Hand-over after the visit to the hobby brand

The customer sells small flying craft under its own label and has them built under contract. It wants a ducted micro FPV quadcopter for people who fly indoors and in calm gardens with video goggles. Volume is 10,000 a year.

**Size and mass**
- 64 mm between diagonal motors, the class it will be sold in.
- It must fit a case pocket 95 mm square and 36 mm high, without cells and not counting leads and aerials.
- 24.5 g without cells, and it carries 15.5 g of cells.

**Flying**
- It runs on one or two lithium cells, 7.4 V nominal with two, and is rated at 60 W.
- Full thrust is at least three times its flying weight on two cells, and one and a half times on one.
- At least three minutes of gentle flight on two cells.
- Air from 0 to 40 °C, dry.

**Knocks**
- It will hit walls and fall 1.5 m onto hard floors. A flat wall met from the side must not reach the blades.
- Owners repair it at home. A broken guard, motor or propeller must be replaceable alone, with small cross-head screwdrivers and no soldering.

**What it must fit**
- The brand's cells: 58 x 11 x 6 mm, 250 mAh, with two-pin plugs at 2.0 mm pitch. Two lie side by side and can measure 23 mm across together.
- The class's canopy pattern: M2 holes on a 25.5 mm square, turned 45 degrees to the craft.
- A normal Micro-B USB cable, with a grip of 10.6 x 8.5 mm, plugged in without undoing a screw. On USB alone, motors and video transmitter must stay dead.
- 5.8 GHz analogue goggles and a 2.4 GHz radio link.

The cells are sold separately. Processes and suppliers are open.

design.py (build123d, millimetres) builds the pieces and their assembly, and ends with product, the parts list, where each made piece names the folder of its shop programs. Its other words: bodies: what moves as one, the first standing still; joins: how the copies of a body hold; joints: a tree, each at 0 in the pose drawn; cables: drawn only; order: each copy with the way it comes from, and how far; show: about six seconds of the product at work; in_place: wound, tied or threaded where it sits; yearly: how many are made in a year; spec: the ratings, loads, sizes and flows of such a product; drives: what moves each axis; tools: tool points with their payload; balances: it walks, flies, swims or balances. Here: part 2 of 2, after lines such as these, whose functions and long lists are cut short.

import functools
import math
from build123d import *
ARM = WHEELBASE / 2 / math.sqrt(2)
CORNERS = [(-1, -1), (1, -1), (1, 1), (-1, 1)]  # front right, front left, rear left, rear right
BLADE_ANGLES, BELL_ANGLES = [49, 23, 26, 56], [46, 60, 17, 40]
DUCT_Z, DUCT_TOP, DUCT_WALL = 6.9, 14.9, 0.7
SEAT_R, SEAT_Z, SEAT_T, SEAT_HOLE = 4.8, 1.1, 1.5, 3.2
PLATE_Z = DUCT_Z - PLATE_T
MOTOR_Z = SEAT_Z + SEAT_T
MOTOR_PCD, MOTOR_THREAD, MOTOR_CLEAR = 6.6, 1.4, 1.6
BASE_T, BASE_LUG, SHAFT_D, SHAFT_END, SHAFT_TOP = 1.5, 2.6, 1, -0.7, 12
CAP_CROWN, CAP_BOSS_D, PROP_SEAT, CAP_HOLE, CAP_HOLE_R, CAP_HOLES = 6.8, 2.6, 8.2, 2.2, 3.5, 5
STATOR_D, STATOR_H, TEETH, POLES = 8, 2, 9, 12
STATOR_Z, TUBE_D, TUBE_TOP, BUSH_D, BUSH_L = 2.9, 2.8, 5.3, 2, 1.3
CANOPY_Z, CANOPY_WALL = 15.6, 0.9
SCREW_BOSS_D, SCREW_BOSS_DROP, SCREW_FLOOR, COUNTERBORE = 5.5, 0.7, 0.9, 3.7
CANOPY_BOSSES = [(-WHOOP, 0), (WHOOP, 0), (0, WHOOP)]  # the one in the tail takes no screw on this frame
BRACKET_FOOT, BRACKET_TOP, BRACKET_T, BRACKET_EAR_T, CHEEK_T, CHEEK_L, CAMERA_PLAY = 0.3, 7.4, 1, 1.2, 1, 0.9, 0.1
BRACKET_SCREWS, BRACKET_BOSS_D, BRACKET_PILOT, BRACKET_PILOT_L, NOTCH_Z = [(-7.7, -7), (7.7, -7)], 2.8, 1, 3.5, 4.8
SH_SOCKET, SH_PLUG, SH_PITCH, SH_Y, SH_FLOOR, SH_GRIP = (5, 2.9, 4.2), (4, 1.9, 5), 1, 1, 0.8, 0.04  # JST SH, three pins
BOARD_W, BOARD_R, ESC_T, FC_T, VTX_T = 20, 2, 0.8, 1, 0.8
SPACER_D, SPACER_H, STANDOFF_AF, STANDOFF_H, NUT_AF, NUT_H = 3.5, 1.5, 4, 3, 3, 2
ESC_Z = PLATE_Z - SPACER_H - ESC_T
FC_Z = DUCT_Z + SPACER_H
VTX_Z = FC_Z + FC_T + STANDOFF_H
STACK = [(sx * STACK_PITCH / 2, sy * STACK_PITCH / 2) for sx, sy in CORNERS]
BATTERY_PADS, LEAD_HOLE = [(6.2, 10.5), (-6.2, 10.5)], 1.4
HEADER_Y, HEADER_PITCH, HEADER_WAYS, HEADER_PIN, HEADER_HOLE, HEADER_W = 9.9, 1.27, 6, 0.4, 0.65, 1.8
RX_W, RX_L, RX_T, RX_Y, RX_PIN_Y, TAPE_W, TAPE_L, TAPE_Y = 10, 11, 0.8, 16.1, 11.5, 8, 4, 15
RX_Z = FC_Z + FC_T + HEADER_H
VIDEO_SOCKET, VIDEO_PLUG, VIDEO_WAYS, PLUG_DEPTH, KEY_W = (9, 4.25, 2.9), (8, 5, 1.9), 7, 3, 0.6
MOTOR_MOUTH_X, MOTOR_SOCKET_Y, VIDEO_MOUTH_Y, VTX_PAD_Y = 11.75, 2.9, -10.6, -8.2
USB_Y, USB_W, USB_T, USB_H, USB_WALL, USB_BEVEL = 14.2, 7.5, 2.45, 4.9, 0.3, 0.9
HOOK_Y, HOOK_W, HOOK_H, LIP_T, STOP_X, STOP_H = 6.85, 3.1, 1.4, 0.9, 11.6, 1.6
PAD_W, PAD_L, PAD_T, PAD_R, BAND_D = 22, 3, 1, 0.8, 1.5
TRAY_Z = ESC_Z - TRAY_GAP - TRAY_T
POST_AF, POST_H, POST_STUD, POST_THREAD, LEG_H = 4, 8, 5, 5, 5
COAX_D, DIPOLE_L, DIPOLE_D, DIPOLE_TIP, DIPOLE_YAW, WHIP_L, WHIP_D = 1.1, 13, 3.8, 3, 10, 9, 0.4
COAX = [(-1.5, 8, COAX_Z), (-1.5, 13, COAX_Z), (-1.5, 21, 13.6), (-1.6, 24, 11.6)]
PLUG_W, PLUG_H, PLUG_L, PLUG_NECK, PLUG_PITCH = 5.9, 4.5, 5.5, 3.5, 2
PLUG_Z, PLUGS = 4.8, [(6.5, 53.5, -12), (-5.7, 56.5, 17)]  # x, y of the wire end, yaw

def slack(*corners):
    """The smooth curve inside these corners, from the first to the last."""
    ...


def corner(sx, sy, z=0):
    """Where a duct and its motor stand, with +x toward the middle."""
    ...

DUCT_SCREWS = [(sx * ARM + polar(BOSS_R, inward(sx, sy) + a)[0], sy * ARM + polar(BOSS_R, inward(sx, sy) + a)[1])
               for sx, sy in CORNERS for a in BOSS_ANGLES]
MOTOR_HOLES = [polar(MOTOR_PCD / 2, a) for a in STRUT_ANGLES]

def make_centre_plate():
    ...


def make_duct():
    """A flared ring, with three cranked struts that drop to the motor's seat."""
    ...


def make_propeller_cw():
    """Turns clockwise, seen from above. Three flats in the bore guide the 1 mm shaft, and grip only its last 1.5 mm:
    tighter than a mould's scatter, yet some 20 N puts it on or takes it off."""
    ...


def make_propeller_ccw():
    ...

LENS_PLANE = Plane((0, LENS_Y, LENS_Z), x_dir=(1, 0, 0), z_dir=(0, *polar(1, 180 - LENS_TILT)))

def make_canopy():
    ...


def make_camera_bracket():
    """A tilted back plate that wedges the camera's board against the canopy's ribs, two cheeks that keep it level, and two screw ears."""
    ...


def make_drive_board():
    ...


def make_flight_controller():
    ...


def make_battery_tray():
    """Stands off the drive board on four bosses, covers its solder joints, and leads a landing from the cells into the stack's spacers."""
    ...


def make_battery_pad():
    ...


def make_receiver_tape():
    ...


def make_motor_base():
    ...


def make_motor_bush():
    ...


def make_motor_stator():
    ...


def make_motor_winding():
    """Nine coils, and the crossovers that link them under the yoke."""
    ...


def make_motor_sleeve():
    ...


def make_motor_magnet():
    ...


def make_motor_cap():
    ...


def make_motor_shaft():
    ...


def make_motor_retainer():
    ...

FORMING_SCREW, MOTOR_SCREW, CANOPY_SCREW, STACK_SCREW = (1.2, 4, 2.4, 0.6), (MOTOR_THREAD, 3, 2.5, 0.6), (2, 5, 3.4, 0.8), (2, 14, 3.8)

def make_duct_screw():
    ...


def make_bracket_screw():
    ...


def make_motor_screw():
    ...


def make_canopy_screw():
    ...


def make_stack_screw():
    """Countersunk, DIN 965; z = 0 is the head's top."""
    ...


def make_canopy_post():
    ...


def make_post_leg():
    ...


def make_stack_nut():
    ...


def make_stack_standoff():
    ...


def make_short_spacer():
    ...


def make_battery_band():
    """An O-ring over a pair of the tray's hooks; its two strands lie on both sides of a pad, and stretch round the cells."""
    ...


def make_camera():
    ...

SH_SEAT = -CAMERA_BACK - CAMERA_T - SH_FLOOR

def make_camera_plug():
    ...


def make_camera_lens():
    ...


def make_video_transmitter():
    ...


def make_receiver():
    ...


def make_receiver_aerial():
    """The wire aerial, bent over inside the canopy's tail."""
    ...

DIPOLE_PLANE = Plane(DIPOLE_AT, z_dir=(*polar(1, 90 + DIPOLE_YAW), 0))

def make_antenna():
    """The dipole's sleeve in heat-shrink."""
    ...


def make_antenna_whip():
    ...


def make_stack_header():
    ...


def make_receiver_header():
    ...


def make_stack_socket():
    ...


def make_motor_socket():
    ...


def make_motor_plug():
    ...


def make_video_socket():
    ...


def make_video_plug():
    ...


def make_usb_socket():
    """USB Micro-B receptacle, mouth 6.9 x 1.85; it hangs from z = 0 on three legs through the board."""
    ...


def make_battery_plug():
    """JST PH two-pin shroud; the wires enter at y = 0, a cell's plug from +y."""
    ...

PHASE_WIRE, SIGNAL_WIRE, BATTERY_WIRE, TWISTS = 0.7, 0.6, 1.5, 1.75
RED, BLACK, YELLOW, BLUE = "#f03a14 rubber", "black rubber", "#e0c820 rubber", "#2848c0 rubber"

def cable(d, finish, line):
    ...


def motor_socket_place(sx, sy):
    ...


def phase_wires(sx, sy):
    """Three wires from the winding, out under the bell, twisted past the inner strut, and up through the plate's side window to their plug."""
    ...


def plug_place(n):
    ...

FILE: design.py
def battery_wires():
    """Plus and minus, soldered into the bare drive board and led out under the plate, and the link that puts the two cells in series."""
    pin = lambda n, side, y=0.3: (plug_place(n) * Pos(side * PLUG_PITCH / 2, y, 0)).position
    z = ESC_Z + ESC_T + BATTERY_WIRE / 2
    plus, minus = BATTERY_PADS
    return [cable(BATTERY_WIRE, RED, slack((*plus, z), (plus[0], 15, z), (4.6, 24, 4), (7, 35, 4.2), pin(0, 1, -7), pin(0, 1))),
            cable(BATTERY_WIRE, BLACK, slack((*minus, z), (minus[0], 15, z), (-4.4, 24, 4), (-5.6, 35, 4.2), pin(1, -1, -7), pin(1, -1))),
            cable(BATTERY_WIRE, RED, slack(pin(0, -1), pin(0, -1, -4), (4.6, 46, 3), (5, 39, 0.9), (-1, 36, 0.8), (-6, 41, 0.9), (-3, 48, 3), pin(1, 1, -4),
                                           pin(1, 1)))]


def signal_wires():
    """The coax, and the harness that turns up from its plug round the transmitter's front edge: three wires to the camera, four to the transmitter."""
    y, low, high = VIDEO_MOUTH_Y - VIDEO_PLUG[1] + PLUG_DEPTH, FC_Z + FC_T + VIDEO_SOCKET[2] / 2, VTX_Z + VTX_T + SIGNAL_WIRE / 2
    over = high + 1.4
    ways = [(k - (VIDEO_WAYS - 1) / 2) * SH_PITCH for k in range(VIDEO_WAYS)]
    turn = lambda x: [(x, y, low), (x, y - 1.2, low), (x, y - 2.5, (low + over) / 2), (x, y - 1.2, over), (x, y + 1.4, over)]
    wires = [cable(COAX_D, BLACK, slack(*COAX, DIPOLE_PLANE.offset(-3).origin, DIPOLE_PLANE.origin))]
    for x, finish in zip(ways[3:], (RED, BLACK, YELLOW, BLUE)):
        wires.append(cable(SIGNAL_WIRE, finish, slack(*turn(x), (x, VTX_PAD_Y - 1.2, high), (x, VTX_PAD_Y, high))))
    for n, (x, finish) in enumerate(zip(ways, (BLACK, RED, YELLOW))):
        pin = lambda off: LENS_PLANE.from_local_coords((SH_PITCH * (1 - n), SH_Y, SH_SEAT - SH_PLUG[2] - off)) + Vector(0, 0, CANOPY_Z)
        climb = [*turn(x), (x - 1, -6 + 0.4 * n, over), (x - 3.4, -2.5 + 1.3 * n, 17), (-6.4, -2.5 + 1.3 * n, 21), (-5.4, -3.3 + 1.3 * n, 26.4)]
        loop = [(-3.6, -5.4 + 1.2 * n, 29.4), (2, -6.6 + 0.9 * n, 29.6 + 0.2 * n), (4.6 - 0.8 * n, -1, 28), (4 - 1.2 * n, 4.6 - 0.7 * n, 24.4), pin(6 - 0.4 * n), pin(0)]
        wires.append(cable(SIGNAL_WIRE, finish, slack(*climb, *loop)))  # the loop lets the canopy lift far enough to unplug it
    return wires


ROTORS = ["front right", "front left", "rear left", "rear right"]

if __name__ == "__main__":
    UP = Rot(180, 0, 0)
    ducts = [corner(*c) for c in CORNERS]
    motors = [corner(*c, MOTOR_Z) for c in CORNERS]
    rotors = [Location((sx * ARM, sy * ARM, MOTOR_Z), (0, 0, a)) for (sx, sy), a in zip(CORNERS, BELL_ANGLES)]
    hubs = [Location((sx * ARM, sy * ARM, MOTOR_Z + PROP_SEAT), (0, 0, a)) for (sx, sy), a in zip(CORNERS, BLADE_ANGLES)]
    stack = [Location((x, y, 0)) for x, y in STACK]
    ears = [Location((x, y, 0)) for x, y in CANOPY_BOSSES[:2]]
    lens_place = Pos(0, 0, CANOPY_Z) * LENS_PLANE.location
    duct, cw, ccw = make_duct(), make_propeller_cw(), make_propeller_ccw()
    base, bush, stator, winding = make_motor_base(), make_motor_bush(), make_motor_stator(), make_motor_winding()
    cap, sleeve, magnet, shaft, retainer = make_motor_cap(), make_motor_sleeve(), make_motor_magnet(), make_motor_shaft(), make_motor_retainer()
    duct_screw, motor_screw, canopy_screw, stack_screw = make_duct_screw(), make_motor_screw(), make_canopy_screw(), make_stack_screw()
    post, leg, nut, plug = make_canopy_post(), make_post_leg(), make_stack_nut(), make_battery_plug()
    spacer, standoff, bracket_screw = make_short_spacer(), make_stack_standoff(), make_bracket_screw()
    motor_socket, motor_plug, pad, band = make_motor_socket(), make_motor_plug(), make_battery_pad(), make_battery_band()
    sockets = [motor_socket_place(*c) for c in CORNERS]
    video_place = Location((0, VIDEO_MOUTH_Y, FC_Z + FC_T), (0, 0, 180))
    hooks = [Location((0, y, TRAY_Z)) for y in (-HOOK_Y, HOOK_Y)]
    assembly = Compound(children=[
        Location((0, 0, PLATE_Z)) * make_centre_plate(),  # Centre plate-1
        *[place * duct for place in ducts],  # Duct
        *[Location((x, y, PLATE_Z)) * UP * duct_screw for x, y in DUCT_SCREWS],  # Duct screw
        *[place * base for place in motors],  # Motor base
        *[place * Pos(0, 0, z) * bush for place in motors for z in (0, TUBE_TOP - BUSH_L)],  # Motor bush
        *[place * stator for place in motors],  # Motor stator
        *[place * winding for place in motors],  # Motor winding
        *[place * cap for place in rotors],  # Motor cap
        *[place * sleeve for place in rotors],  # Motor sleeve
        *[place * Rot(0, 0, 360 * k / POLES) * magnet for place in rotors for k in range(POLES)],  # Motor magnet
        *[place * shaft for place in rotors],  # Motor shaft
        *[place * retainer for place in rotors],  # Motor retainer
        *[place * Pos(x, y, SEAT_Z) * UP * motor_screw for place in ducts for x, y in MOTOR_HOLES],  # Motor screw
        *[place * ccw for place in hubs[0::2]],  # Propeller CCW
        *[place * cw for place in hubs[1::2]],  # Propeller CW
        Location((0, 0, ESC_Z)) * make_drive_board(),  # Drive board-1
        *[place * motor_socket for place in sockets],  # Motor socket
        *[place * motor_plug for place in sockets],  # Motor plug
        Location((0, HEADER_Y, ESC_Z + ESC_T)) * make_stack_header(),  # Stack header-1
        Location((0, HEADER_Y, FC_Z)) * make_stack_socket(),  # Stack socket-1
        Location((0, 0, FC_Z)) * make_flight_controller(),  # Flight controller-1
        Location((0, USB_Y, FC_Z)) * make_usb_socket(),  # USB socket-1
        video_place * make_video_socket(),  # Video socket-1
        video_place * make_video_plug(),  # Video plug-1
        Location((0, 0, VTX_Z)) * make_video_transmitter(),  # Video transmitter-1
        *[place * Pos(0, 0, TRAY_Z) * UP * stack_screw for place in stack],  # Stack screw
        *[place * Pos(0, 0, z) * spacer for z in (ESC_Z + ESC_T, DUCT_Z) for place in stack],  # Short spacer
        *[place * Pos(0, 0, FC_Z + FC_T) * standoff for place in stack],  # Stack standoff
        *[place * Pos(0, 0, VTX_Z + VTX_T) * nut for place in stack],  # Stack nut
        Location((0, RX_PIN_Y, FC_Z + FC_T)) * make_receiver_header(),  # Receiver header-1
        Location((0, TAPE_Y, FC_Z + FC_T)) * make_receiver_tape(),  # Receiver tape-1
        Location((0, RX_Y, RX_Z)) * make_receiver(),  # Receiver-1
        Location((0, RX_Y, RX_Z)) * make_receiver_aerial(),  # Receiver aerial-1
        Location((0, 0, 0)) * make_antenna(),  # Antenna-1
        DIPOLE_PLANE.offset(DIPOLE_L + 0.5).location * make_antenna_whip(),  # Antenna whip-1
        *[place * Pos(0, 0, DUCT_Z) * post for place in ears],  # Canopy post
        *[place * Pos(0, 0, PLATE_Z - LEG_H) * leg for place in ears],  # Post leg
        Location((0, 0, CANOPY_Z)) * make_canopy(),  # Canopy-1
        *[place * Pos(0, 0, DUCT_Z + POST_H + SCREW_FLOOR) * canopy_screw for place in ears],  # Canopy screw
        lens_place * make_camera(),  # Camera-1
        lens_place * make_camera_lens(),  # Camera lens-1
        lens_place * Pos(0, SH_Y, SH_SEAT) * make_camera_plug(),  # Camera plug-1
        Location((0, 0, CANOPY_Z)) * make_camera_bracket(),  # Camera bracket-1
        *[Location((x, y, CANOPY_Z + BRACKET_TOP - BRACKET_EAR_T)) * UP * bracket_screw for x, y in BRACKET_SCREWS],  # Bracket screw
        Location((0, 0, TRAY_Z)) * make_battery_tray(),  # Battery tray-1
        *[place * Pos(0, 0, -PAD_T) * pad for place in hooks],  # Battery pad
        *[place * band for place in hooks],  # Battery band
        *[plug_place(n) * plug for n in range(len(PLUGS))],  # Battery plug
    ])


def copies(name, count, first=1):
    return [f"{name}-{k}" for k in range(first, first + count)]


def thread(male, d, pitch, start, end, x=0, y=0):
    return {"male": male, "d": d, "pitch": pitch, "from": [x, y, start], "to": [x, y, end]}


def motor_part(material, finish, grams, **more):
    return {"bought": "brushless outrunner motor 0802, 16000 KV, 1-2S, shaft 1", "material": material, "finish": finish, "grams": grams, **more}


def connector(name, grams, finish="#f0eefa plastic"):
    return {"bought": name, "material": "PA6 and brass", "finish": finish, "grams": grams}


def bell(n):
    return [f"Motor {part}-{n}" for part in ("cap", "sleeve", "shaft", "retainer")] + copies("Motor magnet", POLES, POLES * (n - 1) + 1)


def motor(n):
    return [f"Motor {part}-{n}" for part in ("base", "stator", "winding")] + copies("Motor bush", 2, 2 * n - 1) + bell(n)


PROPELLERS = ["Propeller CCW-1", "Propeller CW-1", "Propeller CCW-2", "Propeller CW-2"]
ABOVE, BELOW = [0, 0, 1], [0, 0, -1]
# At full throttle the propeller takes 2.1 mN m at 55,000 rpm; back-EMF and 1.1 ohm of winding, wires and cells then hold a motor to 3.5 A
VOLTS, KV, RATED_AMPS, PEAK_AMPS, LOADED_RPM = 7.4, 16000, 2, 3.5, 55000
TORQUE_PER_AMP = 60 / (2 * math.pi * KV)


def spin(seconds, *turns):
    """Turns of the four rotors since the start; diagonal rotors turn the same way."""
    return {"move": {f"{name} rotor": 360 * t * (-1) ** n for n, (name, t) in enumerate(zip(ROTORS, turns))}, "seconds": seconds, "steady": True}


product = {
    "name": "64 mm ducted brushless FPV whoop",
    "yearly": 10000,
    "pieces": {
        "Centre plate": {"folder": "centre_plate", "material": "FR4", "finish": "black plastic"},
        "Duct": {"folder": "duct", "material": "PP", "finish": "#a39d8e translucent plastic"},
        "Propeller CW": {"folder": "propeller_cw", "material": "PA6", "finish": "#f5281a translucent plastic"},
        "Propeller CCW": {"folder": "propeller_ccw", "material": "PA6", "finish": "#f5281a translucent plastic"},
        "Canopy": {"folder": "canopy", "material": "ABS", "finish": "#f2f0fa gloss plastic"},
        "Drive board": {"folder": "drive_board", "material": "FR4", "finish": "black plastic"},
        "Flight controller": {"folder": "flight_controller", "material": "FR4", "finish": "black plastic"},
        "Camera bracket": {"folder": "camera_bracket", "material": "ABS", "finish": "black plastic"},
        "Battery tray": {"folder": "battery_tray", "material": "PA6-GF30", "finish": "#e8e6dc plastic"},
        "Battery pad": {"folder": "battery_pad", "material": "foam", "finish": "black foam"},
        "Motor base": motor_part("aluminium", "#b01420 anodised", 0.16, threads=[thread(False, MOTOR_THREAD, 0.3, 0, BASE_T, *at) for at in MOTOR_HOLES]),
        "Motor bush": motor_part("sintered bronze", "bronze", 0.02),
        "Motor stator": motor_part("silicon steel", "#3c5a46 paint", 0.36),
        "Motor winding": motor_part("copper", "copper", 0.34),
        "Motor cap": motor_part("aluminium", "#b01420 anodised", 0.14),
        "Motor sleeve": motor_part("steel", "blackened steel", 0.34),
        "Motor magnet": motor_part("neodymium", "nickel", 0.025),
        "Motor shaft": motor_part("stainless steel 420", "stainless steel", 0.08),
        "Motor retainer": motor_part("brass", "brass", 0.01),
        "Motor screw": {"bought": "wafer head screw M1.4 x 3, cross recess, locking patch", "material": "steel", "finish": "blackened steel", "grams": 0.05,
                        "threads": [thread(True, MOTOR_THREAD, 0.3, 0, -MOTOR_SCREW[1])]},
        **{name: {"bought": "thread-forming screw 1.2 x 4, wafer head, cross recess", "material": "steel", "finish": "blackened steel", "grams": 0.045,
                  "threads": [thread(True, FORMING_SCREW[0], -0.4, 0, -FORMING_SCREW[1])]} for name in ("Duct screw", "Bracket screw")},
        "Canopy screw": {"bought": "wafer head screw M2 x 5, cross recess", "material": "steel", "finish": "blackened steel", "grams": 0.14,
                         "threads": [thread(True, 2, 0.4, 0, -CANOPY_SCREW[1])]},
        "Stack screw": {"bought": "nylon countersunk screw M2 x 14, cross recess", "material": "PA6", "finish": "black plastic", "grams": 0.055,
                        "threads": [thread(True, 2, 0.4, -1.2, -STACK_SCREW[1])]},
        # A drop of lacquer locks each nut, and is not listed as a join
        "Stack nut": {"bought": "aluminium female hexagon standoff M2 x 2, 3 across flats", "material": "aluminium", "finish": "black anodised", "grams": 0.025,
                      "threads": [thread(False, 2, 0.4, 0, NUT_H)]},
        "Stack standoff": {"bought": "nylon female hexagon standoff M2 x 3", "material": "PA6", "finish": "black plastic", "grams": 0.035,
                           "threads": [thread(False, 2, 0.4, 0, STANDOFF_H)]},
        "Canopy post": {"bought": "nylon male-female hexagon standoff M2 x 8 + 5", "material": "PA6", "finish": "black plastic", "grams": 0.13,
                        "threads": [thread(True, 2, 0.4, 0, -POST_STUD), thread(False, 2, 0.4, POST_H, POST_H - POST_THREAD)]},
        "Post leg": {"bought": "nylon female hexagon standoff M2 x 5", "material": "PA6", "finish": "black plastic", "grams": 0.06, "threads": [thread(False, 2, 0.4, 0, LEG_H)]},
        "Short spacer": {"bought": "nylon round spacer M2 x 1.5", "material": "PA6", "finish": "black plastic", "grams": 0.01},
        # Round the cells each ring is stretched by 60 %: eight legs of 2.8 N clamp them
        "Battery band": {"bought": "silicone O-ring 16 x 1.5, 70 Shore A", "material": "silicone", "finish": "#e8e6dc rubber", "grams": 0.12},
        "Receiver tape": {"bought": "double-sided foam mounting pad 8 x 4 x 1", "material": "foam", "finish": "black foam", "grams": 0.01},
        "Stack header": connector("pin header 1x6, 1.27 mm pitch, straight, 1.5 A", 0.07, "black plastic"),
        "Stack socket": connector("pin header, female 1x6, 1.27 mm pitch, 2.1 mm high, 1.5 A", 0.06, "black plastic"),
        "Receiver header": connector("pin header 1x3, 1.27 mm pitch, straight", 0.03, "black plastic"),
        "Motor socket": connector("Molex PicoBlade 53048-0310 three-pin socket, 1.25 mm pitch, right angle", 0.11),
        "Motor plug": connector("Molex PicoBlade 51021-0300 three-pin plug, 1.25 mm pitch", 0.05),
        "Video socket": connector("JST SH 1.0 seven-pin socket SM07B-SRSS-TB, side entry", 0.14),
        "Video plug": connector("JST SH 1.0 seven-pin plug", 0.08),
        "USB socket": {"bought": "USB Micro-B receptacle, upright, Molex 105133-0001", "material": "stainless steel and LCP", "finish": "nickel", "grams": 0.25},
        # It sends at 25 mW until the motors are armed, and stays dark on USB
        "Video transmitter": {"bought": "video transmitter module 5.8 GHz, 48 channels, 0-200 mW, 3.3-5 V 1.5 W, 16 x 16 mount",
                              "material": "FR4", "finish": "#1c1c1e plastic", "grams": 1.5},
        # The dipole stands on its own stiff coax, which is soldered to the transmitter and drawn as a cable
        "Antenna": {"bought": "sleeve dipole antenna 5.8 GHz on 1.13 coax", "material": "copper in heat-shrink", "finish": "black rubber", "grams": 0.45},
        "Antenna whip": {"bought": "sleeve dipole antenna 5.8 GHz on 1.13 coax", "material": "copper", "finish": "silver", "grams": 0.01},
        "Receiver": {"bought": "radio receiver module 2.4 GHz, SBUS, 3.3-5 V 0.15 W", "material": "FR4", "finish": "#1c1c1e plastic", "grams": 0.5},
        "Receiver aerial": {"bought": "radio receiver module 2.4 GHz, SBUS, 3.3-5 V 0.15 W", "material": "copper", "finish": "black rubber", "grams": 0.02},
        "Camera": {"bought": "FPV camera module 800 TVL, 150 degrees, 3.3-5 V 0.5 W", "material": "ABS and FR4", "finish": "black plastic", "grams": 1.2},
        "Camera lens": {"bought": "FPV camera module 800 TVL, 150 degrees, 3.3-5 V 0.5 W", "material": "glass", "finish": "#1c1a2c gloss plastic", "grams": 0.1},
        "Camera plug": connector("JST SH 1.0 three-pin plug", 0.04),
        "Battery plug": connector("JST PH 2.0 two-pin battery plug, male, solid pins", 0.2),
    },
    "bodies": {"frame": ["Centre plate-1"], **{f"{name} rotor": bell(n) + [PROPELLERS[n - 1]] for n, name in enumerate(ROTORS, 1)}},
    "joins": [
        *[[propeller, f"Motor shaft-{n}", "press"] for n, propeller in enumerate(PROPELLERS, 1)],
        *[[part, "Drive board-1", "solder"] for part in ("Stack header-1", *copies("Motor socket", 4))],
        *[[part, "Flight controller-1", "solder"] for part in ("Stack socket-1", "USB socket-1", "Video socket-1", "Receiver header-1")],
        ["Receiver-1", "Receiver header-1", "solder"],
        ["Receiver tape-1", "Flight controller-1", "glue"],
        ["Receiver-1", "Receiver tape-1", "glue"],
        *[[plug, socket, "press"] for plug, socket in zip(copies("Motor plug", 4), copies("Motor socket", 4))],
        ["Video plug-1", "Video socket-1", "press"],
        ["Camera plug-1", "Camera-1", "press"],
        *[[pad, "Battery tray-1", "glue"] for pad in copies("Battery pad", 2)],
    ],
    "joints": [{"name": f"{name} rotor", "type": "hinge", "on": "frame", "moves": f"{name} rotor", "at": [sx * ARM, sy * ARM, MOTOR_Z], "axis": [0, 0, 1]}
               for name, (sx, sy) in zip(ROTORS, CORNERS)],
    "drives": [{"joint": f"{name} rotor", "by": [f"Motor stator-{n}", f"Motor sleeve-{n}"], "rated": round(RATED_AMPS * TORQUE_PER_AMP, 4),
                "peak": round(PEAK_AMPS * TORQUE_PER_AMP, 4), "speed": LOADED_RPM * 6, "brake": False} for n, name in enumerate(ROTORS, 1)],
    "tools": [{"on": "Battery tray-1", "at": [0, 0, TRAY_Z - PAD_T], "payload_kg": 0.0155}],
    "balances": True,
    # Supply rails
    #   VBAT   two 1S cells in series on the PH plugs (sold apart), 7.4 V, 8.7 V at most, 14.5 A peak: 22 AWG leads to the drive board, header to the controller
    #   3V3    drive board's regulator, 30 mA: the four motor controllers
    #   5V     controller's step-up and step-down converters in series, from 2.7 V up, 0.6 A: camera, transmitter, and LOGIC through a diode
    #   LOGIC  5V or USB, each through a diode of its own, so that USB reaches neither cells nor motors, 4.6 V, 0.2 A: receiver and 3.3 V regulator
    #   3V3    controller's regulator, 0.15 A: processor, gyro, overlay chip
    # Motors 1 to 4: one three-phase bridge each on the drive board, 2 A rated, 3.5 A peak, three twisted 30 AWG wires and a plug; DShot600 through the header
    # Video harness, one plug: camera (5 V, ground, video) and transmitter (5 V, ground, video, control). Receiver, on its header: LOGIC, ground, SBUS
    # On one cell a jumper (sold apart) fills the second plug, and the step-up converter lifts the cell to 6 V
    # The bridges brake the rotors. No holding brakes, encoders, fuse, switch or stop button: the overlay warns of low cells, the radio disarms the drives, and the plugs isolate them
    "cables": [*(w for c in CORNERS for w in phase_wires(*c)), *battery_wires(), *signal_wires()],
    "order": [
        # The stack is built upward on its four screws, which the pads keep in the tray; all soldering is done on the loose boards
        {"put": ["Battery tray-1"]},
        {"put": copies("Stack screw", 4), "from": BELOW, "travel": 16},
        {"put": copies("Battery pad", 2), "from": BELOW, "travel": 5},
        {"group": "drive", "steps": [
            {"put": ["Drive board-1"]},
            *[{"put": [part], "from": ABOVE, "travel": 5} for part in ("Stack header-1", *copies("Motor socket", 4))]]},
        {"put": ["@drive"], "from": ABOVE, "travel": 15},
        {"put": copies("Battery plug", 2), "from": ABOVE, "travel": 10},
        {"put": copies("Short spacer", 4), "from": ABOVE, "travel": 15},
        {"group": "plate", "steps": [
            {"put": ["Centre plate-1"]},
            {"put": copies("Canopy post", 2), "from": ABOVE, "travel": 8},
            {"put": copies("Post leg", 2), "from": BELOW, "travel": 8}]},
        {"put": ["@plate"], "from": ABOVE, "travel": 18},
        {"put": copies("Short spacer", 4, 5), "from": ABOVE, "travel": 10},
        {"group": "controller", "steps": [
            {"put": ["Flight controller-1"]},
            {"put": ["Stack socket-1", "USB socket-1"], "from": BELOW, "travel": 5},
            {"put": ["Video socket-1", "Receiver header-1", "Receiver tape-1"], "from": ABOVE, "travel": 5},
            {"put": ["Receiver-1", "Receiver aerial-1"], "from": ABOVE, "travel": 5}]},
        {"put": ["@controller"], "from": ABOVE, "travel": 15},
        {"put": copies("Stack standoff", 4), "from": ABOVE, "travel": 10},
        {"put": ["Video plug-1"], "path": [[0, -PLUG_DEPTH - 1, 0], [0, 0, 10]]},
        {"put": ["Video transmitter-1"], "from": ABOVE, "travel": 20},
        {"put": ["Antenna-1", "Antenna whip-1"], "from": ABOVE, "travel": 10},
        {"put": copies("Stack nut", 4), "from": ABOVE, "travel": 5},
        *[step for n, name in enumerate(ROTORS, 1) for step in (
            {"group": f"{name} pod", "steps": [
                {"put": [f"Duct-{n}"]},
                {"put": motor(n), "from": ABOVE, "travel": 16},
                {"put": copies("Motor screw", 3, 3 * n - 2), "from": BELOW, "travel": 5}]},
            {"put": [f"@{name} pod"], "from": ABOVE, "travel": 20},
            {"put": copies("Duct screw", 3, 3 * n - 2), "from": BELOW, "travel": 8})],
        *[{"put": [plug], "path": [[sx * (PLUG_DEPTH + 0.05), 0, 0], [0, 0, -12]]} for plug, (sx, _) in zip(copies("Motor plug", 4), CORNERS)],
        {"put": copies("Battery band", 2), "in_place": "wound"},  # stretched from hook to hook
        {"group": "head", "steps": [
            {"put": ["Canopy-1"]},
            {"put": ["Camera-1", "Camera lens-1"], "path": [[round(-3 * c, 2) for c in LENS_PLANE.z_dir], [0, 0, -20]]},
            {"put": ["Camera bracket-1"], "from": BELOW, "travel": 12},
            {"put": copies("Bracket screw", 2), "from": BELOW, "travel": 12},
            {"put": ["Camera plug-1"], "path": [[round(-4 * c, 2) for c in LENS_PLANE.z_dir], [0, 0, -20]]}]},
        {"put": ["@head"], "from": ABOVE, "travel": 20},
        {"put": copies("Canopy screw", 2), "from": ABOVE, "travel": 10},
        {"put": PROPELLERS, "from": ABOVE, "travel": 10},
    ],
    "show": [{"light": True, "seconds": 0.4}, spin(1, 1, 1, 1, 1), spin(1, 4, 4, 4, 4), spin(1, 6, 6, 8, 8), spin(1, 10, 8, 10, 12), spin(1, 14, 10, 14, 14), spin(1, 17, 13, 17, 17)],
    "spec": {"grams": 24.5, "volts": VOLTS, "watts": 60},
}
